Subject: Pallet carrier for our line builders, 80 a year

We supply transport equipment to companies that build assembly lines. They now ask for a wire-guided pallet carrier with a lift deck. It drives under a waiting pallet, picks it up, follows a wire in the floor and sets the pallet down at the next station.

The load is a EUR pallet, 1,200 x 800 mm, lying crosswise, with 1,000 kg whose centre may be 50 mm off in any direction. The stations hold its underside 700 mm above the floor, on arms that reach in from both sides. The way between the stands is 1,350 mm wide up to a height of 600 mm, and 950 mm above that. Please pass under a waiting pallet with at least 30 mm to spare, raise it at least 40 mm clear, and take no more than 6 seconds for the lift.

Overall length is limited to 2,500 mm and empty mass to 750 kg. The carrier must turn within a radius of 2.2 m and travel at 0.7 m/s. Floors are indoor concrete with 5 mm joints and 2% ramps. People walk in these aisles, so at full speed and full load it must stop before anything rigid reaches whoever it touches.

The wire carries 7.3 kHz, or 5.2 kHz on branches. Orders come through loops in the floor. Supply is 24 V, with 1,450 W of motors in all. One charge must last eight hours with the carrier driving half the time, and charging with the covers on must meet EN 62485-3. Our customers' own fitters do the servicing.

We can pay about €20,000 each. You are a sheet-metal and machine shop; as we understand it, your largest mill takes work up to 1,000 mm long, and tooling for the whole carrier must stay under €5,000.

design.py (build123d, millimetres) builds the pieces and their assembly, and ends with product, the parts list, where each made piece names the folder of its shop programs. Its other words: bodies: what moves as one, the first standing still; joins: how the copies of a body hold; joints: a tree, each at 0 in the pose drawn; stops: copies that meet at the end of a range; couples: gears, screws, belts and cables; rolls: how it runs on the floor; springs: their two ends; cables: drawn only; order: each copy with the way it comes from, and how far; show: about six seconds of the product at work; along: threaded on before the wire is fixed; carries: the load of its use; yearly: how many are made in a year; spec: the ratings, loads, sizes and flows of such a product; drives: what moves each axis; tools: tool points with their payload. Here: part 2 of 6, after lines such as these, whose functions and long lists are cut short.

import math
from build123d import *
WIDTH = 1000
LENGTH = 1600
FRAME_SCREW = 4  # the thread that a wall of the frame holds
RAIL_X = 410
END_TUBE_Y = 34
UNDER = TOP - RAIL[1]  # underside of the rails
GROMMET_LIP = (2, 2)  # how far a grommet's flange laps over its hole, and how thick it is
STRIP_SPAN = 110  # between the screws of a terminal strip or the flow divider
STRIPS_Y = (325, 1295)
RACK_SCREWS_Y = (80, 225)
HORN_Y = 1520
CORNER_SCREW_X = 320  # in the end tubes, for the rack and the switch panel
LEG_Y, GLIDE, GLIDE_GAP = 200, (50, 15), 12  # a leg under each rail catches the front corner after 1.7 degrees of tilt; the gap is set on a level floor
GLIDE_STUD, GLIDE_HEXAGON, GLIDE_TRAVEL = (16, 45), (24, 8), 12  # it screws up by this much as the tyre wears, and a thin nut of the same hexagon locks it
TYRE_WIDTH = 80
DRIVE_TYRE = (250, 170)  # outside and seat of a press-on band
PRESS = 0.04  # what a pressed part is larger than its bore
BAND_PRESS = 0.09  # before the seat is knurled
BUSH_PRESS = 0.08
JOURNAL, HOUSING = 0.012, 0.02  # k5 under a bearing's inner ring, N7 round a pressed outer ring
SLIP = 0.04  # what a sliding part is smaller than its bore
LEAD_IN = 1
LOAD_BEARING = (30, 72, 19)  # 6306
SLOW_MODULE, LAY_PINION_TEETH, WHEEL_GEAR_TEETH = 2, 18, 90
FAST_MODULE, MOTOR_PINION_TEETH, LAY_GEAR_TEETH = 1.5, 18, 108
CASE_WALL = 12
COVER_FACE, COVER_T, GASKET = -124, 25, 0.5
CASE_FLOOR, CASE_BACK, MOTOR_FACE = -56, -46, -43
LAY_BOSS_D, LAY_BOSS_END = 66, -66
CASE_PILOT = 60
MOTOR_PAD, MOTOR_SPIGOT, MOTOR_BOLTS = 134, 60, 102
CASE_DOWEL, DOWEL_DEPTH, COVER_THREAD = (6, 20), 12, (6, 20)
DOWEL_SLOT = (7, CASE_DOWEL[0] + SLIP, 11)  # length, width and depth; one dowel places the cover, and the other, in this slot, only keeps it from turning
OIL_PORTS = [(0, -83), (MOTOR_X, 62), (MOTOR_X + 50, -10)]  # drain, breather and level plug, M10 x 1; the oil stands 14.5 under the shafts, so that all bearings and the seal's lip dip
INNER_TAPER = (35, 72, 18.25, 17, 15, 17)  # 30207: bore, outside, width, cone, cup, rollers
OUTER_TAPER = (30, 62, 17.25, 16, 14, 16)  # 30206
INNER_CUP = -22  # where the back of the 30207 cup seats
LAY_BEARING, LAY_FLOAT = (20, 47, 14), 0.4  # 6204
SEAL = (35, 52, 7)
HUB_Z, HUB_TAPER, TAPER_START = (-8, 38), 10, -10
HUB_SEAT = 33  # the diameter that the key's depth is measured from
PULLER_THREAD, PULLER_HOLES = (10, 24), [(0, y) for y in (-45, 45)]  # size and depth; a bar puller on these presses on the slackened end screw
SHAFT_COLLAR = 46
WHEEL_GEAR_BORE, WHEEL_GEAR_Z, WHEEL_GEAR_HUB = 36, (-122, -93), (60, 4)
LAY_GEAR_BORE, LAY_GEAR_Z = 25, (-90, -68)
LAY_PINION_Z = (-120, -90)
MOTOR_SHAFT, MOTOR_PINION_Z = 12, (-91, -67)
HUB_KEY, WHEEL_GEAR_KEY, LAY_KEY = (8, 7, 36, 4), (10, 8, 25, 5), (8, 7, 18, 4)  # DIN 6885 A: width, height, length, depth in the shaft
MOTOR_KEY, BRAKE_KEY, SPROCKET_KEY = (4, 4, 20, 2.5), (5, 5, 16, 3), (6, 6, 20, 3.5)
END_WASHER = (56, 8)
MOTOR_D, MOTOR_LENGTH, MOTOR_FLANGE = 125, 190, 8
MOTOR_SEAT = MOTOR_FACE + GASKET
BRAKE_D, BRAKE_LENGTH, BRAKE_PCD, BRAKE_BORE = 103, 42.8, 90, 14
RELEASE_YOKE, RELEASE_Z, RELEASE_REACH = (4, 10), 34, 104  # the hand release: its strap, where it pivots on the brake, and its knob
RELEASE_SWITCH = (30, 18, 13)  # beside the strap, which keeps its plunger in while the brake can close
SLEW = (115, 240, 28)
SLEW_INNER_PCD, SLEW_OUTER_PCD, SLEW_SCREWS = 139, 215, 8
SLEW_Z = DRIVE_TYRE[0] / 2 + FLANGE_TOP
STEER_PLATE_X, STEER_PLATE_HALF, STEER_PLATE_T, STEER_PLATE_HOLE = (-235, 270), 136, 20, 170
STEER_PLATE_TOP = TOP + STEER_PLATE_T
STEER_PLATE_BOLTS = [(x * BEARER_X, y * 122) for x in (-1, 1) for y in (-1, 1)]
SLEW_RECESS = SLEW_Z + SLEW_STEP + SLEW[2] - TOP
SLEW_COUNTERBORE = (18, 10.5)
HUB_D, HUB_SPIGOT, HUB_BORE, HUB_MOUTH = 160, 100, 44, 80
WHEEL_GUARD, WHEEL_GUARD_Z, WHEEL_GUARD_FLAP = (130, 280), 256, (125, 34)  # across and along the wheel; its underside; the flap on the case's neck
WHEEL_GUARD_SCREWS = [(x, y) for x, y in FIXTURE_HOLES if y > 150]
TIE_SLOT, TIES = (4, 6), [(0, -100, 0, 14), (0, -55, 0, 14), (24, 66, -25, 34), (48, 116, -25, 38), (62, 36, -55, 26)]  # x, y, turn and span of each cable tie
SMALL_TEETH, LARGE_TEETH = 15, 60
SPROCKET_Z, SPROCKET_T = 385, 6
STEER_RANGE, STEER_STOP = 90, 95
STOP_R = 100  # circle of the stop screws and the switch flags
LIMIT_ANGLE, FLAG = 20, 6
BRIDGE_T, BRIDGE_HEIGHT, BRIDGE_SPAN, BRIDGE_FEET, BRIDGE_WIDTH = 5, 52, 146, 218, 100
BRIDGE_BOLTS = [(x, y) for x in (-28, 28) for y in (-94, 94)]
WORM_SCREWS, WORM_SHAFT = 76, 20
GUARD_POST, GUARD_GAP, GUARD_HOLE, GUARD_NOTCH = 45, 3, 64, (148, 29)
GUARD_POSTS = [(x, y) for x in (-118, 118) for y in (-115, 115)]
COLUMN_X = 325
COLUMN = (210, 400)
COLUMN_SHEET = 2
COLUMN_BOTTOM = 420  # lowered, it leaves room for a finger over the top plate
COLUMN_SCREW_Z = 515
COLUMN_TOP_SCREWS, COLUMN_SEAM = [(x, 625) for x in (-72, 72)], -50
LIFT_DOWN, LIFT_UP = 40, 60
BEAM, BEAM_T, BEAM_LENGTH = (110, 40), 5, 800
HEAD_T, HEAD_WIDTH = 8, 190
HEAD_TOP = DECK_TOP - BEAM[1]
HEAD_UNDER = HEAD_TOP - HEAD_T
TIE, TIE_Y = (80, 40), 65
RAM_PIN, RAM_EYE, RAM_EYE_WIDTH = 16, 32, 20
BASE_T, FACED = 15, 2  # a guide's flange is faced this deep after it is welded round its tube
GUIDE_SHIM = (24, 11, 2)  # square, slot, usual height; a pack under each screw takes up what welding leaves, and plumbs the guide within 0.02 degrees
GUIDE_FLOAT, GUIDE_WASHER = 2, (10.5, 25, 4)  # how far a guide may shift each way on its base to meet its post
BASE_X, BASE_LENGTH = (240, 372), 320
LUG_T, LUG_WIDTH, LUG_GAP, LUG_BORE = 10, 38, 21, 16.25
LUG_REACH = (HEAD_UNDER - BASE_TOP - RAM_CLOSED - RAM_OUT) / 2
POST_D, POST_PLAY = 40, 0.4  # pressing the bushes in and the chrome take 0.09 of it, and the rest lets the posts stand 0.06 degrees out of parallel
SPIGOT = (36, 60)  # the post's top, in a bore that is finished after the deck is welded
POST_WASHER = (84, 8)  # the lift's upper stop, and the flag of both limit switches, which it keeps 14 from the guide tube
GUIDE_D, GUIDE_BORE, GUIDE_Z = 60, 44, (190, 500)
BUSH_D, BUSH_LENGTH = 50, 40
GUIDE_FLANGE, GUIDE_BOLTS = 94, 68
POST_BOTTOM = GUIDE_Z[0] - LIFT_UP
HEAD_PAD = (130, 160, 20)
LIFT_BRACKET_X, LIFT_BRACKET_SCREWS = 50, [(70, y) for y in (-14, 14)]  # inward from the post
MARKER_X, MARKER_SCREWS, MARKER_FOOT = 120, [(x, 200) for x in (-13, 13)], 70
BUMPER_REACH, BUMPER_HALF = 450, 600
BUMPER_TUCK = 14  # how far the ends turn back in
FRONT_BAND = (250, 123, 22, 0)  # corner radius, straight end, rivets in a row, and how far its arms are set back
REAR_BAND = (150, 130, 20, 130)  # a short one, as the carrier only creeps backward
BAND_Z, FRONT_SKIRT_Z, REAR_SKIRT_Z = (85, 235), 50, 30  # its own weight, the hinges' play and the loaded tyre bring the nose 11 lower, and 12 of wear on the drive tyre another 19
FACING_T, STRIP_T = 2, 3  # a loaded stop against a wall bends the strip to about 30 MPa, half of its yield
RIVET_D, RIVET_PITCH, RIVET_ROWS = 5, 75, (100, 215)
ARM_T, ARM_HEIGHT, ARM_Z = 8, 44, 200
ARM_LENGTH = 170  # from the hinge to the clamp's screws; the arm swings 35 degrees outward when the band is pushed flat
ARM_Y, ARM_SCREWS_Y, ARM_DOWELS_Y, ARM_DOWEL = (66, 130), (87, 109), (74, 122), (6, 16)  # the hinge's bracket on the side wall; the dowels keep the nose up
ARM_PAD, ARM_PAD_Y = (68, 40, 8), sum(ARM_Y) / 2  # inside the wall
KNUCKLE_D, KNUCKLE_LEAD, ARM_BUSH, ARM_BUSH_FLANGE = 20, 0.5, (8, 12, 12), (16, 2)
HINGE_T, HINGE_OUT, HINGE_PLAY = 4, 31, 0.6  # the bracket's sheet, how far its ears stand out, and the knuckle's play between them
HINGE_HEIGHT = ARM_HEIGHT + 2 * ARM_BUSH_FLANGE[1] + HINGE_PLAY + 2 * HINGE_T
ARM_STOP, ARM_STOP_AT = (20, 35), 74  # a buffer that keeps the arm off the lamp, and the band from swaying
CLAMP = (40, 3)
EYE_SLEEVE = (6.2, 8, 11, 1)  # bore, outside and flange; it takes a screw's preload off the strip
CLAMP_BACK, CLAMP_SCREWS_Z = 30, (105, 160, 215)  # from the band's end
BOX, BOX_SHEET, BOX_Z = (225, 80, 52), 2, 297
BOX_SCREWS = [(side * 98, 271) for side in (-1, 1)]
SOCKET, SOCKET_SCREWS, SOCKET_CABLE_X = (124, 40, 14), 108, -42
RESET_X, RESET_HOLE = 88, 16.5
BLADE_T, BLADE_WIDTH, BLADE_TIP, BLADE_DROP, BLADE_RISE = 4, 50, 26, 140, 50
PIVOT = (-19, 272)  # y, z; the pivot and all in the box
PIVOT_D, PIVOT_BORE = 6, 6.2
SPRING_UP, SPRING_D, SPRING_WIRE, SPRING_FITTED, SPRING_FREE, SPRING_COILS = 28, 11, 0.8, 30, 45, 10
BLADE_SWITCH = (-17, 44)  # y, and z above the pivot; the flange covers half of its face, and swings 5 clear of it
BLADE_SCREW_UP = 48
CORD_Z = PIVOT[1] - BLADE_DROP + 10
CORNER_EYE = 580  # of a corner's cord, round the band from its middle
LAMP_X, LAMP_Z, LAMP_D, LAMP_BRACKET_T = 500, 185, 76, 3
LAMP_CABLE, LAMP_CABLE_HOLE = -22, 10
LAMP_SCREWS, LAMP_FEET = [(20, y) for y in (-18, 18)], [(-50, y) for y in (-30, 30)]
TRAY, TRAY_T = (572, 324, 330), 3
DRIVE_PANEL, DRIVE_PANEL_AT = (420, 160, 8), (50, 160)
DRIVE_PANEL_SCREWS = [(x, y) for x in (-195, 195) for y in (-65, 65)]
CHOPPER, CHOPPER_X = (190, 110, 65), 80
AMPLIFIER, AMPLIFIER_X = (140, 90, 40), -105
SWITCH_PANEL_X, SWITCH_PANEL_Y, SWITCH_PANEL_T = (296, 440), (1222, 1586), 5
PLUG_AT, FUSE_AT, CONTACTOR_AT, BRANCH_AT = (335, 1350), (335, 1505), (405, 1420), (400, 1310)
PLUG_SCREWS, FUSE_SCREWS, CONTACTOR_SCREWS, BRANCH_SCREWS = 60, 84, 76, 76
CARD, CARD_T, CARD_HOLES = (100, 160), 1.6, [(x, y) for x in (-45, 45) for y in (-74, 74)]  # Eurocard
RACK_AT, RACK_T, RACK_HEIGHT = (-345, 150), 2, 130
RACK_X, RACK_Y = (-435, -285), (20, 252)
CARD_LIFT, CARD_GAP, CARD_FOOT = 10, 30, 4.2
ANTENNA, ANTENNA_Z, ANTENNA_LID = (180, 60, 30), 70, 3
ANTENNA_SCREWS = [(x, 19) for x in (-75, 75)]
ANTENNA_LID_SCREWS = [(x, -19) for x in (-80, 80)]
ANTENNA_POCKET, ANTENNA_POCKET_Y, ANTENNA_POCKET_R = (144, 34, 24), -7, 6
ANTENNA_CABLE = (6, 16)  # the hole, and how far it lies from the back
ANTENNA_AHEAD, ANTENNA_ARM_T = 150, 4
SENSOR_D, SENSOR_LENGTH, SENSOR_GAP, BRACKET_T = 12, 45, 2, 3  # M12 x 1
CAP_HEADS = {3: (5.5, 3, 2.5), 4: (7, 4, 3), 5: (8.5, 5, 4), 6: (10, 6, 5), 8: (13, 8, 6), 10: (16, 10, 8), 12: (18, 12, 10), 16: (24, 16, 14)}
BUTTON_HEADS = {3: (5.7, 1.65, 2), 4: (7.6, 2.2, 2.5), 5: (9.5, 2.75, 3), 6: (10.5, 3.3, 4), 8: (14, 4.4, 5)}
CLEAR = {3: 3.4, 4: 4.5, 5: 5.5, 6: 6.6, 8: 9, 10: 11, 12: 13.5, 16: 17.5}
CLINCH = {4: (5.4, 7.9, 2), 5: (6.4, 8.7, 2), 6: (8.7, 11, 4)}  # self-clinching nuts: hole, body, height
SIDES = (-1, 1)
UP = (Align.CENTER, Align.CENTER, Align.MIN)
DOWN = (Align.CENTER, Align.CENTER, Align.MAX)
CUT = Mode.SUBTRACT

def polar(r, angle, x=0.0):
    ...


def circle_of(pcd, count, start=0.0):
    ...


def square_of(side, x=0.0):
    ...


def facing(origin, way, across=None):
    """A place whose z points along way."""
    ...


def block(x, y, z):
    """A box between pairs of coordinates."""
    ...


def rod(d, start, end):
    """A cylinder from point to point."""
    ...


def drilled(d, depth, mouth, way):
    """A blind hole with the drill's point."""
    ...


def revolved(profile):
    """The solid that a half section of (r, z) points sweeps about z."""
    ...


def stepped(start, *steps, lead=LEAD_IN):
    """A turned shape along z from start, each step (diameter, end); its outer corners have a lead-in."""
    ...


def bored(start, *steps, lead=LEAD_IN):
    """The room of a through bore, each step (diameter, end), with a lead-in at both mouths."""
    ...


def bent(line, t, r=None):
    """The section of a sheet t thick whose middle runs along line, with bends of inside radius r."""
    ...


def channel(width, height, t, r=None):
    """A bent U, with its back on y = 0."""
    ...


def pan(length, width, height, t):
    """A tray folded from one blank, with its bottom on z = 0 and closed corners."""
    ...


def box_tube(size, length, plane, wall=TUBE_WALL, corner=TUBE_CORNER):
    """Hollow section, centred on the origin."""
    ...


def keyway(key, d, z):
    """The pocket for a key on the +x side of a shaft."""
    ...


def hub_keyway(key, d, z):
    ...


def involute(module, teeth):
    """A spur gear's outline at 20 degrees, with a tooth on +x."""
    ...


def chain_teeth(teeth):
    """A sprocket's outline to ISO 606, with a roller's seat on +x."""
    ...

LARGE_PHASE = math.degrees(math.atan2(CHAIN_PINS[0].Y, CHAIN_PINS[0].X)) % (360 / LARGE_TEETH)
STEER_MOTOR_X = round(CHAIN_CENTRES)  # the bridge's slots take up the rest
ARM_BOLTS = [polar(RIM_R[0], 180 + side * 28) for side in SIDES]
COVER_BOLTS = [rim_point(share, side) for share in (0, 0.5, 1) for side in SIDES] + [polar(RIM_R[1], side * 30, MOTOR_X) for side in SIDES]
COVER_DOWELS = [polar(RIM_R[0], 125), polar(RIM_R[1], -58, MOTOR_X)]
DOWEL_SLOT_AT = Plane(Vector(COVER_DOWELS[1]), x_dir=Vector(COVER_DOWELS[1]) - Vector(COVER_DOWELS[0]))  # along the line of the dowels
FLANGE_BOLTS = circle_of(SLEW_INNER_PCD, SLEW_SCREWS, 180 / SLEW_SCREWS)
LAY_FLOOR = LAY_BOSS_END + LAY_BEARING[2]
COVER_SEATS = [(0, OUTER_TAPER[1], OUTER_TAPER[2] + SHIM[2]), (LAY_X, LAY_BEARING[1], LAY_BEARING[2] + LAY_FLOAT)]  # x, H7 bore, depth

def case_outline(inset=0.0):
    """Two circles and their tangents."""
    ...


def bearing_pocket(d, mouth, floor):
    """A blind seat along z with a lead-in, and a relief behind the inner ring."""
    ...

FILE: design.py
def make_gear_cover():
    """Its joint face lies on z = 0."""
    with BuildPart() as cover:
        with BuildSketch():
            add(case_outline())
            for d, places in ((CLEAR[6], COVER_BOLTS + ARM_BOLTS), (CASE_DOWEL[0], COVER_DOWELS[:1]), (10, OIL_PORTS)):
                with Locations(*places):
                    Circle(d / 2, mode=CUT)
        extrude(amount=-COVER_T)
        with BuildSketch(DOWEL_SLOT_AT):
            SlotOverall(*DOWEL_SLOT[:2])
        extrude(amount=-DOWEL_SLOT[2], mode=CUT)
        add([Pos(x, 0) * bearing_pocket(d, 0, -depth) for x, d, depth in COVER_SEATS], mode=CUT)
    return cover.part


def make_gasket():
    with BuildPart() as gasket:
        with BuildSketch():
            add(case_outline())
            add(case_outline(CASE_WALL), mode=CUT)
            with Locations(*COVER_BOLTS, *ARM_BOLTS, *COVER_DOWELS):
                Circle(CLEAR[6] / 2, mode=CUT)
        extrude(amount=GASKET)
    return gasket.part


def motor_flange():
    with BuildSketch() as flange:
        RectangleRounded(MOTOR_PAD - 4, MOTOR_PAD - 4, 23)
        with Locations(*square_of(MOTOR_BOLTS)):
            Circle(CLEAR[8] / 2, mode=CUT)
    return flange.sketch


def make_motor_gasket():
    with BuildPart() as gasket:
        with BuildSketch():
            add(motor_flange())
            Circle(MOTOR_SPIGOT / 2 + 0.5, mode=CUT)
        extrude(amount=GASKET)
    return gasket.part


CONE_SHOULDER = INNER_CUP - INNER_TAPER[2]
HUB_KEY_Z, WHEEL_GEAR_KEY_Z = sum(HUB_Z) / 2, sum(WHEEL_GEAR_Z) / 2
LAY_KEY_Z, MOTOR_KEY_Z = sum(LAY_GEAR_Z) / 2 + 0.5, sum(MOTOR_PINION_Z) / 2
WHEEL_SHAFT_STEPS = (COVER_FACE - OUTER_TAPER[3], (OUTER_TAPER[0] + JOURNAL, COVER_FACE), (WHEEL_GEAR_BORE + PRESS, WHEEL_GEAR_Z[1]), (SHAFT_COLLAR, CONE_SHOULDER),
                     (INNER_TAPER[0] + JOURNAL, HUB_Z[1] - 1))
END_THREAD = (12, 32)  # size, depth of the hole


def on_taper(z, more=0.0):
    """The (r, z) point of the hub's seat."""
    return ((INNER_TAPER[0] - (z - TAPER_START) / HUB_TAPER) / 2 + more, z)


def wheel_shaft_blank():
    start, end = TAPER_START - 1, WHEEL_SHAFT_STEPS[-1][1]
    with BuildPart() as shaft:
        add(stepped(*WHEEL_SHAFT_STEPS))
        add(revolved([on_taper(start), on_taper(end - LEAD_IN), on_taper(end, -LEAD_IN), (SHAFT_COLLAR, end), (SHAFT_COLLAR, start)]), mode=CUT)
    return shaft.part


def make_wheel_shaft():
    with BuildPart() as shaft:
        add(wheel_shaft_blank())
        add(drilled(*END_THREAD, (0, 0, WHEEL_SHAFT_STEPS[-1][1]), (0, 0, -1)), mode=CUT)
        add([keyway(HUB_KEY, HUB_SEAT, HUB_KEY_Z), keyway(WHEEL_GEAR_KEY, WHEEL_GEAR_BORE, WHEEL_GEAR_KEY_Z)], mode=CUT)
    return shaft.part


def spur_gear(module, teeth, z, bore, key, hub=(0, 0)):
    """Teeth on a keyed bore, beside a hub of that diameter and length."""
    with BuildPart() as gear:
        with BuildSketch(Plane.XY.offset(z[0] + hub[1])):
            add(involute(module, teeth))
        extrude(amount=z[1] - z[0] - hub[1], dir=(0, 0, 1))
        if hub[1]:
            add(rod(hub[0], (0, 0, z[0]), (0, 0, z[0] + hub[1])))
        add([bored(z[0], (bore, z[1]), lead=0.5), hub_keyway(key, bore, z)], mode=CUT)
    return gear.part


def make_wheel_gear():
    return spur_gear(SLOW_MODULE, WHEEL_GEAR_TEETH, WHEEL_GEAR_Z, WHEEL_GEAR_BORE, WHEEL_GEAR_KEY, WHEEL_GEAR_HUB)


def make_lay_gear():
    return spur_gear(FAST_MODULE, LAY_GEAR_TEETH, LAY_GEAR_Z, LAY_GEAR_BORE, LAY_KEY)


def make_motor_pinion():
    return spur_gear(FAST_MODULE, MOTOR_PINION_TEETH, MOTOR_PINION_Z, MOTOR_SHAFT, MOTOR_KEY)


LAYSHAFT_STEPS = (COVER_FACE - LAY_BEARING[2], (LAY_BEARING[0] + JOURNAL, COVER_FACE), (LAY_GEAR_BORE + PRESS, LAY_BOSS_END), (LAY_BEARING[0] + JOURNAL, LAY_FLOOR))


def make_layshaft():
    with BuildPart() as shaft:
        add(stepped(*LAYSHAFT_STEPS, lead=0.5))
        with BuildSketch(Plane.XY.offset(LAY_PINION_Z[0])):
            add(involute(SLOW_MODULE, LAY_PINION_TEETH))
        extrude(amount=LAY_PINION_Z[1] - LAY_PINION_Z[0], dir=(0, 0, 1))
        add(keyway(LAY_KEY, LAY_GEAR_BORE, LAY_KEY_Z), mode=CUT)
    return shaft.part


def drive_hub_blank():
    """Dished, so that the case's bearing boss reaches in under the tread."""
    half = TYRE_WIDTH / 2
    with BuildPart() as hub:
        add(stepped(-half, (DRIVE_TYRE[1] + BAND_PRESS, half)))
        add(bored(-half, (DRIVE_TYRE[1] - 28, HUB_Z[0]), (2 * on_taper(HUB_Z[1])[0], HUB_Z[1]), (END_WASHER[0] + 4, half)), mode=CUT)
        add(revolved([(0, HUB_Z[0]), on_taper(HUB_Z[0], LEAD_IN), on_taper(HUB_Z[0] + LEAD_IN), on_taper(HUB_Z[1]), (0, HUB_Z[1])]), mode=CUT)
    return hub.part


def make_drive_hub():
    with BuildPart() as hub:
        add(drive_hub_blank())
        add(hub_keyway(HUB_KEY, HUB_SEAT, HUB_Z), mode=CUT)
        add([drilled(*PULLER_THREAD, (x, y, TYRE_WIDTH / 2), (0, 0, -1)) for x, y in PULLER_HOLES], mode=CUT)
    return hub.part


def thick_washer(d, t):
    with BuildPart() as washer:
        with BuildSketch():
            Circle(d / 2)
            Circle(CLEAR[12] / 2, mode=CUT)
        extrude(amount=t)
    return washer.part


def make_end_washer():
    """It draws the drive wheel onto its taper."""
    return thick_washer(*END_WASHER)


# Steering

STOP_GAP = 2 * math.degrees(math.asin(CAP_HEADS[10][0] / 2 / STOP_R))
FIXED_STOPS = [polar(STOP_R, side * (STEER_STOP + STOP_GAP)) for side in SIDES]
MOVING_STOP = polar(STOP_R, 0)
LIMIT_SWITCHES = [polar(STOP_R, 180 + side * LIMIT_ANGLE) for side in SIDES]
LIMIT_FLAGS = [polar(STOP_R, 180 + side * (LIMIT_ANGLE + STEER_STOP)) for side in SIDES]  # a switch sees its flag 3 degrees before the stop
SLEW_BOLTS = circle_of(SLEW_OUTER_PCD, SLEW_SCREWS)
GUARD_X = (-STEER_PLATE_HALF, STEER_MOTOR_X - BRIDGE_WIDTH / 2 - 6)
GUARD_TOP = STEER_PLATE_TOP + GUARD_POST + BRACKET_T
HUB_Z0 = SLEW[2]  # the hub's flange lies on the inner ring


def steering_plate_blank():
    with BuildPart() as plate:
        with BuildSketch():
            with Locations((sum(STEER_PLATE_X) / 2, 0)):
                RectangleRounded(STEER_PLATE_X[1] - STEER_PLATE_X[0], 2 * STEER_PLATE_HALF, 12)
            holes = [(STEER_PLATE_HOLE, [(0, 0)]), (CLEAR[12], STEER_PLATE_BOLTS), (CLEAR[10], SLEW_BOLTS), (10, FIXED_STOPS),
                     (8, [(STEER_MOTOR_X + x, y) for x, y in BRIDGE_BOLTS]), (6, GUARD_POSTS)]
            for d, places in holes:
                with Locations(*places):
                    Circle(d / 2, mode=CUT)
        extrude(amount=STEER_PLATE_T)
    return plate.part


def make_steering_plate():
    with BuildPart() as plate:
        add(steering_plate_blank())
        Cylinder(SLEW[1] / 2, SLEW_RECESS, align=UP, mode=CUT)  # H8 pilot of the slewing ring
        with Locations(*[(x, y, STEER_PLATE_T) for x, y in SLEW_BOLTS]):
            Cylinder(SLEW_COUNTERBORE[0] / 2, SLEW_COUNTERBORE[1], align=DOWN, mode=CUT)
    return plate.part


def steering_hub_blank():
    """z = 0 is the gear case's flange."""
    top = SPROCKET_Z - SLEW_Z
    with BuildPart() as hub:
        add(stepped(-8, (CASE_PILOT - SLIP, 0.5), (SLEW[0] - SLIP, HUB_Z0), (HUB_D, top), (HUB_SPIGOT - 0.3, top + SPROCKET_T)))
        add(bored(-8, (HUB_BORE, 15), (HUB_MOUTH, top + SPROCKET_T), lead=2), mode=CUT)
    return hub.part


def make_steering_hub():
    with BuildPart() as hub:
        add(steering_hub_blank())
        with Locations(*FLANGE_BOLTS):
            Hole(CLEAR[10] / 2)
    return hub.part


def make_large_sprocket():
    with BuildPart() as sprocket:
        with BuildSketch():
            add(chain_teeth(LARGE_TEETH), rotation=LARGE_PHASE)
            for d, places in ((HUB_SPIGOT, [(0, 0)]), (CLEAR[10], FLANGE_BOLTS), (10, [MOVING_STOP]), (FLAG, LIMIT_FLAGS)):
                with Locations(*places):
                    Circle(d / 2, mode=CUT)
        extrude(amount=SPROCKET_T)
    return sprocket.part


def make_motor_bridge():
    """It straddles the chain, and a flap shuts its outer end; the slots tension the chain."""
    leg, low, high = (BRIDGE_SPAN - BRIDGE_T) / 2, BRIDGE_T / 2, BRIDGE_HEIGHT - BRIDGE_T / 2
    flap = BRIDGE_WIDTH / 2 + 1.5 * BRIDGE_T
    with BuildPart() as bridge:
        with BuildSketch(Plane.YZ):
            add(bent([(-BRIDGE_FEET / 2, low), (-leg, low), (-leg, high), (leg, high), (leg, low), (BRIDGE_FEET / 2, low)], BRIDGE_T))
        extrude(amount=BRIDGE_WIDTH / 2, both=True)
        with BuildSketch(Plane.XZ):
            add(bent([(0, high), (flap, high), (flap, GUARD_GAP)], BRIDGE_T))
        extrude(amount=BRIDGE_SPAN / 2 - 2 * BRIDGE_T, both=True)
        with BuildSketch():
            Circle(40 / 2)
            with Locations(*square_of(WORM_SCREWS)):
                Circle(CLEAR[6] / 2)
            with Locations(*BRIDGE_BOLTS):
                SlotCenterToCenter(10, CLEAR[8])
        extrude(amount=BRIDGE_HEIGHT, mode=CUT)
    return bridge.part


def make_chain_guard():
    """Its top lies on z = 0, about the steering axis; it carries the limit switches."""
    start, end = GUARD_X
    with BuildPart() as guard:
        with Locations(((start + end) / 2, 0)):
            add(pan(end - start, 2 * STEER_PLATE_HALF, GUARD_POST + BRACKET_T - GUARD_GAP, BRACKET_T), rotation=(180, 0, 0))
        for d, places in ((GUARD_HOLE, [(0, 0)]), (CLEAR[6], GUARD_POSTS), (SENSOR_D, LIMIT_SWITCHES)):
            with Locations(*places):
                Hole(d / 2, BRACKET_T)
        with Locations((end, 0, STEER_PLATE_TOP - GUARD_TOP)):  # the chain leaves for the bridge
            Box(2 * BRACKET_T, *GUARD_NOTCH, align=UP, mode=CUT)
    return guard.part


def make_wheel_guard():
    """About the steering axis, with its underside on z = 0. It roofs the tyre, and the drive unit's cables are tied down on it."""
    t, (width, length) = BRACKET_T, WHEEL_GUARD
    x = CASE_BACK + t / 2
    with BuildPart() as guard:
        with BuildSketch(Plane.XZ):
            add(bent([(x, WHEEL_GUARD_FLAP[1]), (x, t / 2), (CASE_BACK + 4 * t, t / 2)], t))
        extrude(amount=WHEEL_GUARD_FLAP[0] / 2, both=True)
        with BuildSketch():
            with Locations((CASE_BACK + 2 * t, 0)):
                RectangleRounded(width, length, 15, align=(Align.MIN, Align.CENTER))
            with Locations(*[Pos(a, b) * Rot(0, 0, turn) * Pos(side * span / 2, 0) for a, b, turn, span in TIES for side in SIDES]):
                Rectangle(*TIE_SLOT, mode=CUT)
        extrude(amount=t)
        with Locations(*[facing((CASE_BACK + t, y, up + DRIVE_TYRE[0] / 2 - WHEEL_GUARD_Z), (1, 0, 0)) for y, up in WHEEL_GUARD_SCREWS]):
            Hole(CLINCH[6][0] / 2, t)
    return guard.part


# Lift

def make_lift_base():
    """About the post; +x points outward."""
    with BuildPart() as base:
        with BuildSketch():
            with Locations((sum(BASE_X) / 2 - COLUMN_X, 0)):
                RectangleRounded(BASE_X[1] - BASE_X[0], BASE_LENGTH, 6)
            for d, places in ((GUIDE_D + 2 * GUIDE_FLOAT, [(0, 0)]), (10 + 2 * GUIDE_FLOAT, square_of(GUIDE_BOLTS)), (6, [(-x, y) for x, y in LIFT_BRACKET_SCREWS])):
                with Locations(*places):
                    Circle(d / 2, mode=CUT)
        extrude(amount=BASE_T)
    return base.part


def make_lug():
    with BuildPart() as lug:
        with BuildSketch():
            Circle(LUG_WIDTH / 2)
            Rectangle(LUG_WIDTH, LUG_REACH, align=(Align.CENTER, Align.MAX))
            Circle(LUG_BORE / 2, mode=CUT)
        extrude(amount=LUG_T / 2, both=True)
    return lug.part


RAM_GRIP, PIVOT_GRIP = LUG_GAP + 2 * LUG_T + 0.2, BLADE_WIDTH + 1 + 2 * BRACKET_T + 0.2
RAM_CLIP, PIVOT_CLIP = (15.2, 1.1, 1, 2.2, 3.7), (5.7, 0.8, 0.7, 1.3, 2.7)  # DIN 471: groove, its width; the ring's thickness, back and lugs
RAM_PIN_STEPS = (-5, (24, 0), (RAM_PIN, RAM_GRIP + 4))
PIVOT_PIN_STEPS = (-3, (PIVOT_D, PIVOT_GRIP + 3))
RAM_GROOVES, PIVOT_GROOVES = [RAM_GRIP + RAM_CLIP[1] / 2], [-PIVOT_CLIP[1] / 2, PIVOT_GRIP + PIVOT_CLIP[1] / 2]


def grooved_pin(steps, clip, grooves):
    with BuildPart() as pin:
        add(stepped(*steps, lead=0.5))
        with Locations(*[(0, 0, z) for z in grooves]):
            Cylinder(clip[0], clip[1], mode=CUT)
            Cylinder(clip[0] / 2, clip[1])
    return pin.part


def make_ram_pin():
    return grooved_pin(RAM_PIN_STEPS, RAM_CLIP, RAM_GROOVES)


def make_guide_tube():
    length = GUIDE_Z[1] - GUIDE_Z[0]
    with BuildPart() as tube:
        add(stepped(0, (GUIDE_D, length), lead=0.5))
        add(bored(0, (BUSH_D, BUSH_LENGTH + 1), (GUIDE_BORE, length - BUSH_LENGTH - 1), (BUSH_D, length), lead=0.5), mode=CUT)
    return tube.part


def guide_flange(stock):
    """Its seat lies on z = 0."""
    with BuildPart() as flange:
        with BuildSketch(Plane.XY.offset(-stock)):
            RectangleRounded(GUIDE_FLANGE, GUIDE_FLANGE, 10)
            Circle(GUIDE_D / 2 + 0.15, mode=CUT)
            with Locations(*square_of(GUIDE_BOLTS)):
                Circle(10 / 2, mode=CUT)
        extrude(amount=BASE_T - FACED + stock)
    return flange.part


def make_guide_flange():
    return guide_flange(0)


def make_guide_shim():
    """Its slot opens toward -y, so that leaves go in and out past a slackened screw."""
    side, slot, high = GUIDE_SHIM
    with BuildPart() as shim:
        with BuildSketch():
            RectangleRounded(side, side, 5)
            with Locations((0, -side / 2)):
                SlotCenterToCenter(side, slot, rotation=90, mode=CUT)
        extrude(amount=high)
    return shim.part


def make_guide_bush():
    with BuildPart() as bush:
        add(stepped(0, (BUSH_D + BUSH_PRESS, BUSH_LENGTH), lead=0.8))
        add(bored(0, (POST_D, BUSH_LENGTH), lead=0.8), mode=CUT)
    return bush.part


POST_LENGTH = HEAD_UNDER - POST_BOTTOM
POST_STEPS = (0, (POST_D - POST_PLAY, POST_LENGTH - SPIGOT[1] - 2), (SPIGOT[0] - SLIP, POST_LENGTH))
POST_THREADS = [END_THREAD, (16, 36)]  # below and above


def make_post():
    with BuildPart() as post:
        add(stepped(*POST_STEPS))
        add([drilled(*POST_THREADS[0], (0, 0, 0), (0, 0, 1)), drilled(*POST_THREADS[1], (0, 0, POST_LENGTH), (0, 0, -1))], mode=CUT)
    return post.part


SOCKET_LENGTH = HEAD_UNDER - LIFT_DOWN - GUIDE_Z[1]


def post_socket(stock):
    """It takes a post's bending into the deck, and the lowered deck stands on it."""
    with BuildPart() as socket:
        add(stepped(-SOCKET_LENGTH, (GUIDE_D, 0), lead=0.5))
        add(bored(-SOCKET_LENGTH, (GUIDE_BORE, -SPIGOT[1]), (SPIGOT[0] - 2 * stock, 0), lead=0.5), mode=CUT)
        with Locations((0, 0, -SPIGOT[1])):
            Cone(SPIGOT[0] / 2 + LEAD_IN, SPIGOT[0] / 2 - LEAD_IN, 2 * LEAD_IN, align=UP, mode=CUT)
        Cone(SPIGOT[0] / 2 - LEAD_IN, SPIGOT[0] / 2 + LEAD_IN, 2 * LEAD_IN, align=DOWN, mode=CUT)
    return socket.part


def make_post_socket():
    return post_socket(0)


def make_head_pad():
    """Welded round the socket and under the head."""
    with BuildPart() as pad:
        with BuildSketch():
            RectangleRounded(*HEAD_PAD[:2], 10)
            Circle(GUIDE_D / 2 + 0.15, mode=CUT)
        extrude(amount=HEAD_PAD[2])
    return pad.part


def make_post_washer():
    return thick_washer(*POST_WASHER)


def make_deck_beam():
    with BuildPart() as beam:
        with BuildSketch(Plane.XZ):
            add(channel(*BEAM, BEAM_T), rotation=180)
        extrude(amount=BEAM_LENGTH / 2, both=True)
        Hole(28 / 2)  # way to the post's screw
    return beam.part


def make_deck_head():
    """Its top lies on z = 0; the ends hang down to carry the column's covers."""
    span, drop, apron = COLUMN[1] - 2 * COLUMN_SHEET, HEAD_TOP - COLUMN_SCREW_Z + 20, 55
    with BuildPart() as head:
        with BuildSketch(Plane.YZ):
            add(channel(span, drop, HEAD_T, 1.5 * HEAD_T), rotation=180)
        extrude(amount=HEAD_WIDTH / 2, both=True)
        with BuildSketch(Plane.XZ):
            for side in SIDES:
                Polygon(*[(side * x, z) for x, z in ((HEAD_WIDTH / 2, -apron), (25, -drop), (HEAD_WIDTH / 2, -drop))][::side], align=None)
            with Locations(*[(x, z - HEAD_TOP) for x, z in [(0, COLUMN_SCREW_Z), *COLUMN_TOP_SCREWS]]):
                Circle(8 / 2)
        extrude(amount=span, both=True, mode=CUT)
        Hole(CLEAR[16] / 2, HEAD_T)
    return head.part


def make_deck_tie():
    with BuildPart() as tie:
        add(box_tube(TIE, 2 * COLUMN_X - BEAM[0], Plane.YZ))
    return tie.part


def make_sensor_tab():
    with BuildPart() as tab:
        with BuildSketch():
            Rectangle(40, 2 * TIE_Y - TIE[0])
            Circle(SENSOR_D / 2, mode=CUT)
        extrude(amount=BRACKET_T)
    return tab.part


def column_shell(side):
    """The outer or the inner part of a column, about the post."""
    with BuildPart() as shell:
        with BuildSketch(Plane.XY.offset(COLUMN_BOTTOM)):
            with Locations((side * COLUMN[0] / 2, 0)):
                add(channel(COLUMN[1], COLUMN[0] / 2 - side * COLUMN_SEAM - 0.25, COLUMN_SHEET), rotation=side * 90)
        extrude(amount=HEAD_TOP - 1 - COLUMN_BOTTOM)
        add([rod(CLEAR[8], (x, -COLUMN[1], z), (x, COLUMN[1], z)) for x, z in [(0, COLUMN_SCREW_Z), *COLUMN_TOP_SCREWS]], mode=CUT)
    return shell.part


def make_column_cover():
    return column_shell(1)


def make_column_back():
    return column_shell(-1)


LIFT_SWITCHES_Z = [POST_BOTTOM - POST_WASHER[1] / 2 + travel for travel in (-LIFT_DOWN, LIFT_UP)]


def make_lift_bracket():
    """It hangs under a lift base, beside the post's washer."""
    t, x = BRACKET_T, LIFT_BRACKET_X + BRACKET_T / 2
    with BuildPart() as bracket:
        with BuildSketch(Plane.XZ):
            add(bent([(x + 30, -t / 2), (x, -t / 2), (x, LIFT_SWITCHES_Z[0] - 16 - UNDER)], t))
        extrude(amount=25, both=True)
        with Locations(*LIFT_BRACKET_SCREWS):
            Hole(CLEAR[6] / 2, t)
        with Locations(*[facing((x, 0, z - UNDER), (1, 0, 0)) for z in LIFT_SWITCHES_Z]):
            Hole(SENSOR_D / 2, t)
    return bracket.part


MARKER_OUT = 26


def make_marker_bracket():
    t = BRACKET_T
    with BuildPart() as bracket:
        with BuildSketch(Plane.YZ):
            add(bent([(-t / 2, MARKER_SCREWS[0][1] + 15), (-t / 2, MARKER_FOOT + t / 2), (-MARKER_OUT - 16, MARKER_FOOT + t / 2)], t))
        extrude(amount=25, both=True)
        with Locations(*[facing((x, 0, z), (0, 1, 0)) for x, z in MARKER_SCREWS]):
            Hole(CLEAR[FRAME_SCREW] / 2, t)
        with Locations((0, -MARKER_OUT, MARKER_FOOT)):
            Hole(SENSOR_D / 2, t)
    return bracket.part


# Bumpers

BAND_TURN = math.radians(90 + BUMPER_TUCK)
band_out = lambda turn: Vector(math.sin(turn), -math.cos(turn))
band_along = lambda turn: Vector(math.cos(turn), math.sin(turn))
BAND_END = Vector(BUMPER_HALF - FRONT_BAND[0], FRONT_BAND[0] - BUMPER_REACH) + band_out(BAND_TURN) * FRONT_BAND[0] + band_along(BAND_TURN) * FRONT_BAND[1]


def band_centre(band):
    """The centre of a bumper's corner; both bumpers end on arms of one shape."""
    return BAND_END + Vector(0, band[3]) - band_along(BAND_TURN) * band[1] - band_out(BAND_TURN) * band[0]


def band_marks(band):
    """How far from a bumper's middle its corner starts, is half way and ends, and where the band ends."""
    corner, arc = band_centre(band).X, BAND_TURN * band[0]
    return [corner, corner + arc / 2, corner + arc, corner + arc + band[1]]


def on_band(band, s, z=0.0, depth=0.0):
    """The place on a bumper s round from its middle and depth under its face; its z points outward."""
    r, centre = band[0], band_centre(band)
    side, beyond = math.copysign(1, s), abs(s) - centre.X
    turn = min(max(beyond / r, 0), BAND_TURN)
    out = band_out(turn)
    point = centre + out * (r - depth) + band_along(turn) * (beyond - turn * r)
    return facing((side * point.X, point.Y, z), (side * out.X, out.Y, 0), (0, 0, 1))


def at_clamp(side, z, depth=0.0, further=0.0, band=FRONT_BAND):
    return on_band(band, side * (band_marks(band)[-1] - CLAMP_BACK + further), z, depth)


def eye_places(band):
    """Of the middle cord, and of both corner cords."""
    return [on_band(band, s, CORD_Z) for s in (0, -CORNER_EYE, CORNER_EYE)]


def rivet_places(band):
    return [on_band(band, (k - (band[2] - 1) / 2) * RIVET_PITCH, z) for k in range(band[2]) for z in RIVET_ROWS]


def bumper_layer(band, depth, t, bottom, eye, clamped):
    """A layer that isn't clamped ends before the clamps, so that no screw bears on rubber."""
    marks = band_marks(band)
    marks[3] -= 0 if clamped else CLAMP_BACK + CLAMP[0] / 2 + 2
    at = lambda s, under: on_band(band, s, 0, under).position
    with BuildPart() as layer:
        with BuildSketch(Plane.XY.offset(bottom)):
            with BuildLine():
                for under in (depth, depth + t):
                    Line(at(-marks[0], under), at(marks[0], under))
                    for side in SIDES:
                        ThreePointArc(*(at(side * s, under) for s in marks[:3]))
                        Line(*(at(side * s, under) for s in marks[2:]))
                for side in SIDES:
                    Line(at(side * marks[3], depth), at(side * marks[3], depth + t))
            make_face()
        extrude(amount=BAND_Z[1] - bottom, dir=(0, 0, 1))
        with Locations(*rivet_places(band)):
            Hole(RIVET_D / 2 + 0.15, 10)
        with Locations(*eye_places(band)):
            Hole(eye / 2, 10)
        if clamped:
            with Locations(*[at_clamp(side, z, band=band) for side in SIDES for z in CLAMP_SCREWS_Z]):
                Hole(eye / 2, 10)
    return layer.part

def make_front_strip():
    """The clear spring of the bumper, which reaches below the facing as a skirt."""
    return bumper_layer(FRONT_BAND, FACING_T, STRIP_T, FRONT_SKIRT_Z, EYE_SLEEVE[1] + 0.2, clamped=True)


def make_front_facing():
    return bumper_layer(FRONT_BAND, 0, FACING_T, BAND_Z[0], BUTTON_HEADS[6][0] + 1.5, clamped=False)


def make_rear_strip():
    return bumper_layer(REAR_BAND, FACING_T, STRIP_T, REAR_SKIRT_Z, EYE_SLEEVE[1] + 0.2, clamped=True)


def make_rear_facing():
    return bumper_layer(REAR_BAND, 0, FACING_T, BAND_Z[0], BUTTON_HEADS[6][0] + 1.5, clamped=False)


def at_hinge(side):
    """On an arm's hinge; its x runs forward along the arm, and its y up."""
    axis, clamp = (at_clamp(side, ARM_Z, FACING_T + STRIP_T + ARM_T / 2, further).position for further in (ARM_LENGTH, 0))
    return facing(axis, (clamp - axis).cross(Vector(0, 0, 1)), clamp - axis)


HINGE_AXIS = at_hinge(1).position
HINGE_CLIP, HINGE_GRIP = (7.6, 0.9, 0.8, 1.5, 3.2), HINGE_HEIGHT + 0.4
ARM_PIN_STEPS, ARM_PIN_GROOVES = (-2, (12, 0), (ARM_BUSH[0] - SLIP, HINGE_GRIP + 3)), [HINGE_GRIP + HINGE_CLIP[1] / 2]


def make_arm():
    """About its hinge; the same plate serves left and right. Only the clamp's end has the band's height."""
    with BuildPart() as arm:
        with BuildSketch() as outline:
            with Locations((KNUCKLE_D / 2, 0)):
                Rectangle(ARM_LENGTH - KNUCKLE_D / 2, ARM_HEIGHT, align=(Align.MIN, Align.CENTER))
            with Locations((ARM_LENGTH, sum(BAND_Z) / 2 - ARM_Z)):
                Rectangle(CLAMP[0], BAND_Z[1] - BAND_Z[0])
            fillet(outline.vertices().filter_by_position(Axis.X, KNUCKLE_D, 2 * ARM_LENGTH), 4)
            with Locations((ARM_STOP_AT, 0), *[(ARM_LENGTH, z - ARM_Z) for z in CLAMP_SCREWS_Z]):
                Circle(6 / 2, mode=CUT)
        extrude(amount=ARM_T / 2, both=True)
    return arm.part


def make_arm_knuckle():
    with BuildPart() as knuckle:
        Cylinder(KNUCKLE_D / 2, ARM_HEIGHT)
        add(bored(-ARM_HEIGHT / 2, (ARM_BUSH[1], ARM_HEIGHT / 2), lead=KNUCKLE_LEAD), mode=CUT)
    return knuckle.part


def make_arm_bracket():
    """Its back lies on the side wall, at z = 0; y runs as along the carrier."""
    with BuildPart() as bracket:
        with BuildSketch(Plane.XZ):
            add(channel(HINGE_HEIGHT, HINGE_OUT, HINGE_T))
        extrude(amount=(ARM_Y[1] - ARM_Y[0]) / 2, both=True)
        fillet(bracket.edges().filter_by(Axis.X).group_by(Axis.Z)[-1], 8)
        for d, places in ((CLEAR[6], ARM_SCREWS_Y), (ARM_DOWEL[0], ARM_DOWELS_Y)):
            with Locations(*[(0, y - ARM_PAD_Y) for y in places]):
                Hole(d / 2)
        with Locations(facing((0, HINGE_AXIS.Y - ARM_PAD_Y, HINGE_AXIS.X - WIDTH / 2), (1, 0, 0))):
            Hole(ARM_BUSH[0] / 2)
    return bracket.part


def make_arm_pin():
    return grooved_pin(ARM_PIN_STEPS, HINGE_CLIP, ARM_PIN_GROOVES)


def make_arm_bush():
    """Its flange stands on z = 0."""
    bore, d, length = ARM_BUSH
    with BuildPart() as bush:
        add(stepped(ARM_BUSH_FLANGE[1] - length, (d + PRESS, 0), ARM_BUSH_FLANGE, lead=0.3))
        add(bored(ARM_BUSH_FLANGE[1] - length, (bore, ARM_BUSH_FLANGE[1]), lead=0.3), mode=CUT)
    return bush.part


def make_arm_stop():
    with BuildPart() as stop:
        add(stepped(-ARM_T, (6, 0), (ARM_STOP[0], ARM_STOP[1] - ARM_STOP[0] / 2), lead=0))
        with Locations((0, 0, ARM_STOP[1] - ARM_STOP[0] / 2)):
            Sphere(ARM_STOP[0] / 2, arc_size1=0, align=UP)
    return stop.part


def make_band_clamp():
    with BuildPart() as clamp:
        with BuildSketch():
            RectangleRounded(BAND_Z[1] - BAND_Z[0], CLAMP[0], 4)
            with Locations(*[(z - sum(BAND_Z) / 2, 0) for z in CLAMP_SCREWS_Z]):
                Circle(CLEAR[6] / 2, mode=CUT)
        extrude(amount=CLAMP[1])
    return clamp.part


def make_switch_box():
    """Its face lies on z = 0."""
    with BuildPart() as box:
        add(pan(*BOX, BOX_SHEET), rotation=(180, 0, 0))
        holes = [(x, z - BOX_Z, CLEAR[4]) for x, z in BOX_SCREWS] + [(side * SOCKET_SCREWS / 2, 0, CLINCH[4][0]) for side in SIDES]
        for x, y, d in holes + [(RESET_X, 0, RESET_HOLE), (SOCKET_CABLE_X, -6, 12)]:
            with Locations((x, y)):
                Hole(d / 2, BOX_SHEET)
        add(block((-BLADE_WIDTH / 2, BLADE_WIDTH / 2), (-BOX[1] / 2, BOX_SHEET - BOX[1] / 2), (-BOX[2], -12)), mode=CUT)  # the blade hangs through
    return box.part


def make_blade_bracket():
    """Its back lies on the end panel, at y = 0; z = 0 is the pivot."""
    width = BLADE_WIDTH + 1 + 2 * BRACKET_T
    with BuildPart() as bracket:
        with BuildSketch(Plane.XY.offset(-10)):
            add(channel(width, 29, BRACKET_T), rotation=180)
        extrude(amount=BLADE_RISE + 18, dir=(0, 0, 1))
        add(rod(PIVOT_BORE, (-width, PIVOT[0], 0), (width, PIVOT[0], 0)), mode=CUT)
        add(rod(SENSOR_D, (-width, *BLADE_SWITCH), (width, *BLADE_SWITCH)), mode=CUT)
        add([rod(CLEAR[4], (0, 0, up), (0, -BRACKET_T, up)) for up in (SPRING_UP, BLADE_SCREW_UP)], mode=CUT)
    return bracket.part


BLADE_BACK = -BRACKET_T - SPRING_FITTED - PIVOT[0]  # the web's inner face, from the pivot


def make_blade():
    """About its pivot. The cord pulls the tip forward, and so holds each flange before a proximity switch."""
    flat = BLADE_WIDTH / 2 - 2 * BLADE_T
    with BuildPart() as blade:
        with BuildSketch(Plane((0, BLADE_BACK - BLADE_T, -BLADE_DROP))):
            add(channel(BLADE_WIDTH, 25, BLADE_T))
        extrude(amount=BLADE_RISE + BLADE_DROP, dir=(0, 0, 1))
        with BuildSketch(Plane.XZ):
            Polygon((flat, -8), (flat, -30), (BLADE_TIP / 2, -80), (BLADE_TIP / 2, -BLADE_DROP), (BLADE_WIDTH, -BLADE_DROP), (BLADE_WIDTH, -8), align=None)
            mirror(about=Plane.YZ)
            with Locations((0, CORD_Z - PIVOT[1])):
                Circle(2)
        extrude(amount=BLADE_WIDTH, both=True, mode=CUT)
        add(block((-BLADE_WIDTH, BLADE_WIDTH), (BLADE_SWITCH[0] - PIVOT[0], -PIVOT[0]), (SPRING_UP, BLADE_RISE)), mode=CUT)  # the switching edge
        add(rod(PIVOT_BORE, (-BLADE_WIDTH, 0, 0), (BLADE_WIDTH, 0, 0)), mode=CUT)
    return blade.part


def make_pivot_pin():
    return grooved_pin(PIVOT_PIN_STEPS, PIVOT_CLIP, PIVOT_GROOVES)


def make_blade_spring():
    with BuildPart() as spring:
        Cylinder(SPRING_D / 2, SPRING_FITTED, align=UP)
        Hole(SPRING_D / 2 - SPRING_WIRE)
    return spring.part


def make_lamp_bracket():
    """About the lamp; +x points outward."""
    with BuildPart() as bracket:
        with BuildSketch() as outline:
            Rectangle(12 - LAMP_FEET[0][0], LAMP_D, align=(Align.MAX, Align.CENTER))
            fillet(outline.vertices().group_by(Axis.X)[0], 6)
            Circle(LAMP_D / 2)
            for d, places in ((LAMP_CABLE_HOLE + 2 * GROMMET_LIP[0] + 1, [(LAMP_CABLE, 0)]), (CLEAR[4], LAMP_SCREWS + LAMP_FEET)):
                with Locations(*places):
                    Circle(d / 2, mode=CUT)
        extrude(amount=LAMP_BRACKET_T)
    return bracket.part


# Battery tray and electrics

def make_battery_tray():
    """Floor and ends, with an eye for the crane in each."""
    with BuildPart() as tray:
        with BuildSketch(Plane.XZ):
            add(channel(TRAY[0], TRAY[2] + 50, TRAY_T))
        extrude(amount=TRAY[1] / 2, both=True)
        with BuildSketch(Plane.YZ):
            for side in SIDES:
                Polygon(*[(side * y, TRAY[2] + z) for y, z in ((70, 0), (TRAY[1] / 2, 0), (TRAY[1] / 2, 50), (30, 50))][::side], align=None)
            with Locations((0, TRAY[2] + 22)):
                Circle(26 / 2)
        extrude(amount=TRAY[0], both=True, mode=CUT)
    return tray.part


def make_tray_side():
    with BuildPart() as side:
        with BuildSketch() as outline:
            Rectangle(TRAY[0] - 2 * TRAY_T, TRAY[2] - TRAY_T, align=(Align.CENTER, Align.MIN))
            fillet(outline.vertices().group_by(Axis.Y)[0], TRAY_T)
        extrude(amount=TRAY_T / 2, both=True)
    return side.part


def unit_feet(size, x=0.0):
    """The four screws of a chopper or amplifier."""
    return [(x + a * (size[0] / 2 - 8), b * (size[1] / 2 - 12)) for a in SIDES for b in SIDES]


def make_drive_panel():
    """The heat sink of the traction chopper and the steering amplifier."""
    with BuildPart() as panel:
        with BuildSketch():
            RectangleRounded(*DRIVE_PANEL[:2], 6)
            for d, places in ((CLEAR[FRAME_SCREW], DRIVE_PANEL_SCREWS), (4, unit_feet(CHOPPER, CHOPPER_X) + unit_feet(AMPLIFIER, AMPLIFIER_X))):
                with Locations(*places):
                    Circle(d / 2, mode=CUT)
        extrude(amount=DRIVE_PANEL[2])
    return panel.part


SWITCH_PANEL_SCREWS = [(RAIL_X, STRIPS_Y[1] - STRIP_SPAN / 2), (RAIL_X, HORN_Y), (CORNER_SCREW_X, LENGTH - END_TUBE_Y)]
SWITCH_GEAR_SCREWS = [(PLUG_AT[0] + side * PLUG_SCREWS / 2, PLUG_AT[1] + 25) for side in SIDES]
SWITCH_GEAR_SCREWS += [(x, y + side * span / 2) for (x, y), span in ((FUSE_AT, FUSE_SCREWS), (CONTACTOR_AT, CONTACTOR_SCREWS), (BRANCH_AT, BRANCH_SCREWS)) for side in SIDES]


def make_switch_panel():
    """Its origin is its inner front corner."""
    (x0, x1), (y0, y1) = SWITCH_PANEL_X, SWITCH_PANEL_Y
    with BuildPart() as panel:
        with BuildSketch():
            RectangleRounded(x1 - x0, y1 - y0, 5, align=(Align.MIN, Align.MIN))
            for d, places in ((CLEAR[FRAME_SCREW], SWITCH_PANEL_SCREWS), (4, SWITCH_GEAR_SCREWS)):
                with Locations(*[(x - x0, y - y0) for x, y in places]):
                    Circle(d / 2, mode=CUT)
        extrude(amount=SWITCH_PANEL_T)
    return panel.part


RACK_SCREWS = [*((-RAIL_X, y) for y in RACK_SCREWS_Y), (-CORNER_SCREW_X, END_TUBE_Y)]


def make_card_rack():
    """About the cards' middle; its ends guard the stack."""
    x0, y0 = RACK_AT
    with BuildPart() as rack:
        with BuildSketch(Plane.YZ.offset(RACK_X[0] - x0)):
            with Locations((sum(RACK_Y) / 2 - y0, 0)):
                add(channel(RACK_Y[1] - RACK_Y[0], RACK_HEIGHT, RACK_T))
        extrude(amount=RACK_X[1] - RACK_X[0], dir=(1, 0, 0))
        for d, places in ((CLEAR[FRAME_SCREW], [(x - x0, y - y0) for x, y in RACK_SCREWS]), (CARD_FOOT, CARD_HOLES)):
            with Locations(*places):
                Hole(d / 2)
    return rack.part


def eurocard():
    with BuildPart() as card:
        with BuildSketch():
            Rectangle(*CARD)
            with Locations(*CARD_HOLES):
                Circle(3.2 / 2, mode=CUT)
        extrude(amount=CARD_T)
    return card.part


def make_stop_card():
    return eurocard()


def make_guidance_card():
    return eurocard()


def make_processor_card():
    return eurocard()


def make_link_card():
    return eurocard()


def make_antenna_housing():
    """Its back lies on z = 0, and y points up."""
    with BuildPart() as housing:
        with BuildSketch():
            Rectangle(*ANTENNA[:2])
            for d, places in ((CLEAR[5], ANTENNA_SCREWS), (4, ANTENNA_LID_SCREWS)):
                with Locations(*places):
                    Circle(d / 2, mode=CUT)
        extrude(amount=ANTENNA[2])
        with BuildSketch(Plane.XY.offset(ANTENNA[2])):
            with Locations((0, ANTENNA_POCKET_Y)):
                RectangleRounded(*ANTENNA_POCKET[:2], ANTENNA_POCKET_R)
        extrude(amount=-ANTENNA_POCKET[2], mode=CUT)
        add(rod(ANTENNA_CABLE[0], (0, ANTENNA_POCKET_Y, ANTENNA_CABLE[1]), (0, ANTENNA[1] / 2, ANTENNA_CABLE[1])), mode=CUT)
    return housing.part


def make_antenna_lid():
    with BuildPart() as lid:
        with BuildSketch():
            Rectangle(*ANTENNA[:2])
            for d, places in ((CLEAR[5], ANTENNA_SCREWS), (CLEAR[4], ANTENNA_LID_SCREWS)):
                with Locations(*places):
                    Circle(d / 2, mode=CUT)
        extrude(amount=ANTENNA_LID)
    return lid.part


def make_antenna_arm():
    """In the gearbox's coordinates: from the cover round to the front of the wheel."""
    t, face = ANTENNA_ARM_T, COVER_FACE - COVER_T
    x, low = t / 2 - ANTENNA_AHEAD, ANTENNA_Z - DRIVE_TYRE[0] / 2
    with BuildPart() as arm:
        with BuildSketch(Plane.XZ.offset(-low + 5)):
            add(bent([(ARM_BOLTS[0][0] + 14, face - t / 2), (x, face - t / 2), (x, ANTENNA[0] / 2)], t))
        extrude(amount=-2 * (low - 5), dir=(0, 1, 0))
        with BuildSketch(Plane.YZ.offset(-ANTENNA_AHEAD)):
            Polygon((low + 40, ANTENNA[0] / 2), (low + 40, -50), (5 - low, face + 30), (5 - low, ANTENNA[0] / 2), align=None)
            with Locations(*[(low + up, across) for across, up in ANTENNA_SCREWS]):
                Circle(CLINCH[5][0] / 2)
        extrude(amount=t, dir=(1, 0, 0), mode=CUT)
        with Locations(*[(bx, by, face) for bx, by in ARM_BOLTS]):
            Hole(CLEAR[6] / 2, t)
    return arm.part


# Standard parts

def cap_screw(d, length):
    head, high, key = CAP_HEADS[d]
    with BuildPart() as screw:
        add(stepped(-length, (d, 0), lead=0.5))
        add(revolved([(0, 0), (head / 2, 0), (head / 2, 0.9 * high), (head / 2 - 0.1 * high, high), (0, high)]))
        with BuildSketch(Plane.XY.offset(high)):
            RegularPolygon(key / 2, 6, major_radius=False)
        extrude(amount=-0.55 * high, mode=CUT)
    return screw.part


def button_screw(d, length):
    head, high, key = BUTTON_HEADS[d]
    with BuildPart() as screw:
        add(stepped(-length, (d, 0), lead=0.5))
        with BuildSketch(Plane.XZ):
            with BuildLine():
                Polyline((0.2 * head, high), (0, high), (0, 0), (head / 2, 0), (head / 2, 0.15 * high))
                RadiusArc((head / 2, 0.15 * high), (0.2 * head, high), -0.6 * head)
            make_face()
        revolve(axis=Axis.Z)
        with BuildSketch(Plane.XY.offset(high)):
            RegularPolygon(key / 2, 6, major_radius=False)
        extrude(amount=-0.6 * high, mode=CUT)
    return screw.part


def make_set_screw():
    with BuildPart() as screw:
        add(stepped(-10, (6, 0), lead=0.6))
        with BuildSketch():
            RegularPolygon(3 / 2, 6, major_radius=False)
        extrude(amount=-3.9, mode=CUT)
    return screw.part


def hex_nut(d, flats, high):
    with BuildPart() as nut:
        with BuildSketch():
            RegularPolygon(flats / 2, 6, major_radius=False)
            Circle(d / 2, mode=CUT)
        extrude(amount=high)
    return nut.part


def chamfered_nut(d, flats, high):
    """ISO 4032 or ISO 4035"""
    r, corner, edge = flats / 2, 0.6 * flats, 0.06 * flats
    with BuildPart() as nut:
        add(hex_nut(d, flats, high))
        add(revolved([(0, 0), (r, 0), (corner, edge), (corner, high - edge), (r, high), (0, high)]), mode=Mode.INTERSECT)
    return nut.part


def make_glide():
    """Its hexagon stands on z = 0, and the stud points down."""
    flats, high = GLIDE_HEXAGON
    with BuildPart() as glide:
        with BuildSketch():
            RegularPolygon(flats / 2, 6, major_radius=False)
        extrude(amount=high)
        add(stepped(-GLIDE_STUD[1], (GLIDE_STUD[0], 1), lead=0.5))
        add(stepped(high, (GLIDE[0], high + GLIDE[1]), lead=5))
    return glide.part


def plain_ring(bore, d, t):
    with BuildPart() as ring:
        Cylinder(d / 2, t, align=UP)
        Hole(bore / 2)
    return ring.part


def clinch_nut(d):
    hole, body, high = CLINCH[d]
    with BuildPart() as nut:
        add(stepped(-0.9, (hole, 0), (body, high), lead=0))
        Hole(d / 2)
    return nut.part


def standoff(d, flats, length, stud):
    with BuildPart() as post:
        with BuildSketch():
            RegularPolygon(flats / 2, 6, major_radius=False)
        extrude(amount=length)
        Cylinder(d / 2, stud, align=DOWN)
        with Locations((0, 0, length)):
            Cylinder(d / 2, 2 * d + 1, align=DOWN, mode=CUT)
    return post.part


def make_rivet():
    grip, head = FACING_T + STRIP_T, 0.875 * RIVET_D
    with BuildPart() as rivet:
        with BuildSketch(Plane.XZ):
            with BuildLine():
                Polyline((head, 0), (RIVET_D / 2, 0), (RIVET_D / 2, -grip), (head, -grip))
                RadiusArc((head, -grip), (0, -grip - 3), 1.1 * head)
                Line((0, -grip - 3), (0, 3))
                RadiusArc((0, 3), (head, 0), 1.1 * head)
            make_face()
        revolve(axis=Axis.Z)
    return rivet.part


def parallel_key(key):
    """It lies along z, with its underside on x = 0."""
    with BuildPart() as bar:
        with BuildSketch(Plane.YZ):
            SlotOverall(key[2], key[0], rotation=90)
        extrude(amount=key[1])
    return bar.part


def shaft_circlip(groove, _, t, back, lug):
    inner = groove / 2
    with BuildPart() as ring:
        with BuildSketch():
            with Locations((0, 0.2 * back)):
                Circle(inner + 0.8 * back)
            with Locations((0, -0.6 * inner)):
                Rectangle(2.7 * lug, inner + lug, align=(Align.CENTER, Align.MAX))
            Circle(inner + lug, mode=Mode.INTERSECT)
            Circle(inner, mode=CUT)
            Rectangle(0.7 * lug, inner + 2 * lug, align=(Align.CENTER, Align.MAX), mode=CUT)
        extrude(amount=t)
    return ring.part


def make_bore_circlip():
    outer, back = LOAD_BEARING[1] / 2 + 1.5, 6.4
    with BuildPart() as ring:
        with BuildSketch():
            Circle(outer)
            with Locations((0, -0.2 * back)):
                Circle(outer - 0.8 * back, mode=CUT)
            with Locations((0, 7.8 - outer)):
                Rectangle(22, 6, align=(Align.CENTER, Align.MAX))
            Circle(outer, mode=Mode.INTERSECT)
            Rectangle(9.6, 2 * outer, align=(Align.CENTER, Align.MAX), mode=CUT)
        extrude(amount=2.5)
    return ring.part


def ball_ring(size, outer):
    """One ring of a sealed ball bearing; the outer one carries the balls and seals."""
    bore, d, width = size
    race = bore + 0.32 * (d - bore)
    with BuildPart() as ring:
        add(stepped(0, (d if outer else race, width), lead=0.5 if outer else 0))
        add(rod(race + 0.2, (0, 0, 0), (0, 0, width)) if outer else bored(0, (bore, width), lead=0.5), mode=CUT)
    return ring.part


def taper_race(size, z):
    """The radius of a cup's raceway, z from its back."""
    return (size[0] + size[1]) / 4 + 0.065 * (size[1] - size[0]) + z / 4


def taper_cup(size):
    d, width = size[1], size[4]
    return revolved([(taper_race(size, 0), 0), (d / 2 - 1, 0), (d / 2, 1), (d / 2, width), (taper_race(size, width), width)])


def taper_cone(size):
    """The inner ring with its rollers."""
    bore, d, total, width, cup, count = size
    low, roller = total - width, 0.22 * (d - bore)
    ends = [(taper_race(size, z) - 0.04 - roller / 2 * math.cos(math.atan(0.25)), 0, z + roller / 2 * math.sin(math.atan(0.25))) for z in (low + 2, cup - 1.5)]
    track = lambda z: taper_race(size, z) - roller
    with BuildPart() as cone:
        add(revolved([(bore / 2, low), (track(low) + 1.5, low), (track(low) + 1.5, low + 2), (track(low + 2), low + 2), (track(cup), cup), (track(cup) + 3, cup),
                      (track(cup) + 3, total), (bore / 2 + 1, total), (bore / 2, total - 1)]))
        with PolarLocations(0, count):
            add(rod(roller, *ends))
    return cone.part


def make_shaft_seal():
    r, h, w = SEAL[0] / 2, (SEAL[1] + 0.2 - SEAL[0]) / 2, SEAL[2]
    ring = [(0.93, 0), (1, 0.1), (1, 0.9), (0.93, 1), (0.76, 1), (0.72, 0.95), (0.72, 0.28)]
    lip = [(0.3, 0.28), (0.25, 0.42), (0.36, 0.6), (0.36, 0.88), (0.23, 0.95), (0, 0.72), (0.205, 0.28), (0.22, 0)]
    return revolved([*((r + a * h, b * w) for a, b in ring), *((r + a * w, b * w) for a, b in lip)])


def oil_plug(high):
    with BuildPart() as plug:
        add(stepped(-8, (10, 0), (14, high), lead=0.5))
        with BuildSketch(Plane.XY.offset(high)):
            RegularPolygon(5 / 2, 6, major_radius=False)
        extrude(amount=-5, mode=CUT)
    return plug.part


def tyre_band(size):
    return revolved([(size[1] / 2, -TYRE_WIDTH / 2), (size[1] / 2 + 6, -TYRE_WIDTH / 2), (size[1] / 2 + 6, TYRE_WIDTH / 2), (size[1] / 2, TYRE_WIDTH / 2)])


def tyre_tread(size):
    with BuildPart() as tread:
        Cylinder(size[0] / 2, TYRE_WIDTH)
        fillet(tread.edges().filter_by(GeomType.CIRCLE), 6)
        Hole(size[1] / 2 + 6)
    return tread.part


# Bought units of the drive; along z as in the gearbox

MOTOR_END = MOTOR_SEAT + MOTOR_LENGTH
BRAKE_END = MOTOR_END + BRAKE_LENGTH
BRAKE_BOLTS = circle_of(BRAKE_PCD, 3, 30)
BRAKE_KEY_Z = MOTOR_END + 10
RELEASE_SWITCH_AT = (0, BRAKE_D / 2 + 6, RELEASE_Z - RELEASE_YOKE[1] / 2 - 1.5 - RELEASE_SWITCH[2] / 2)
MOTOR_STUDS = [(side * 14, 95, 100) for side in SIDES]
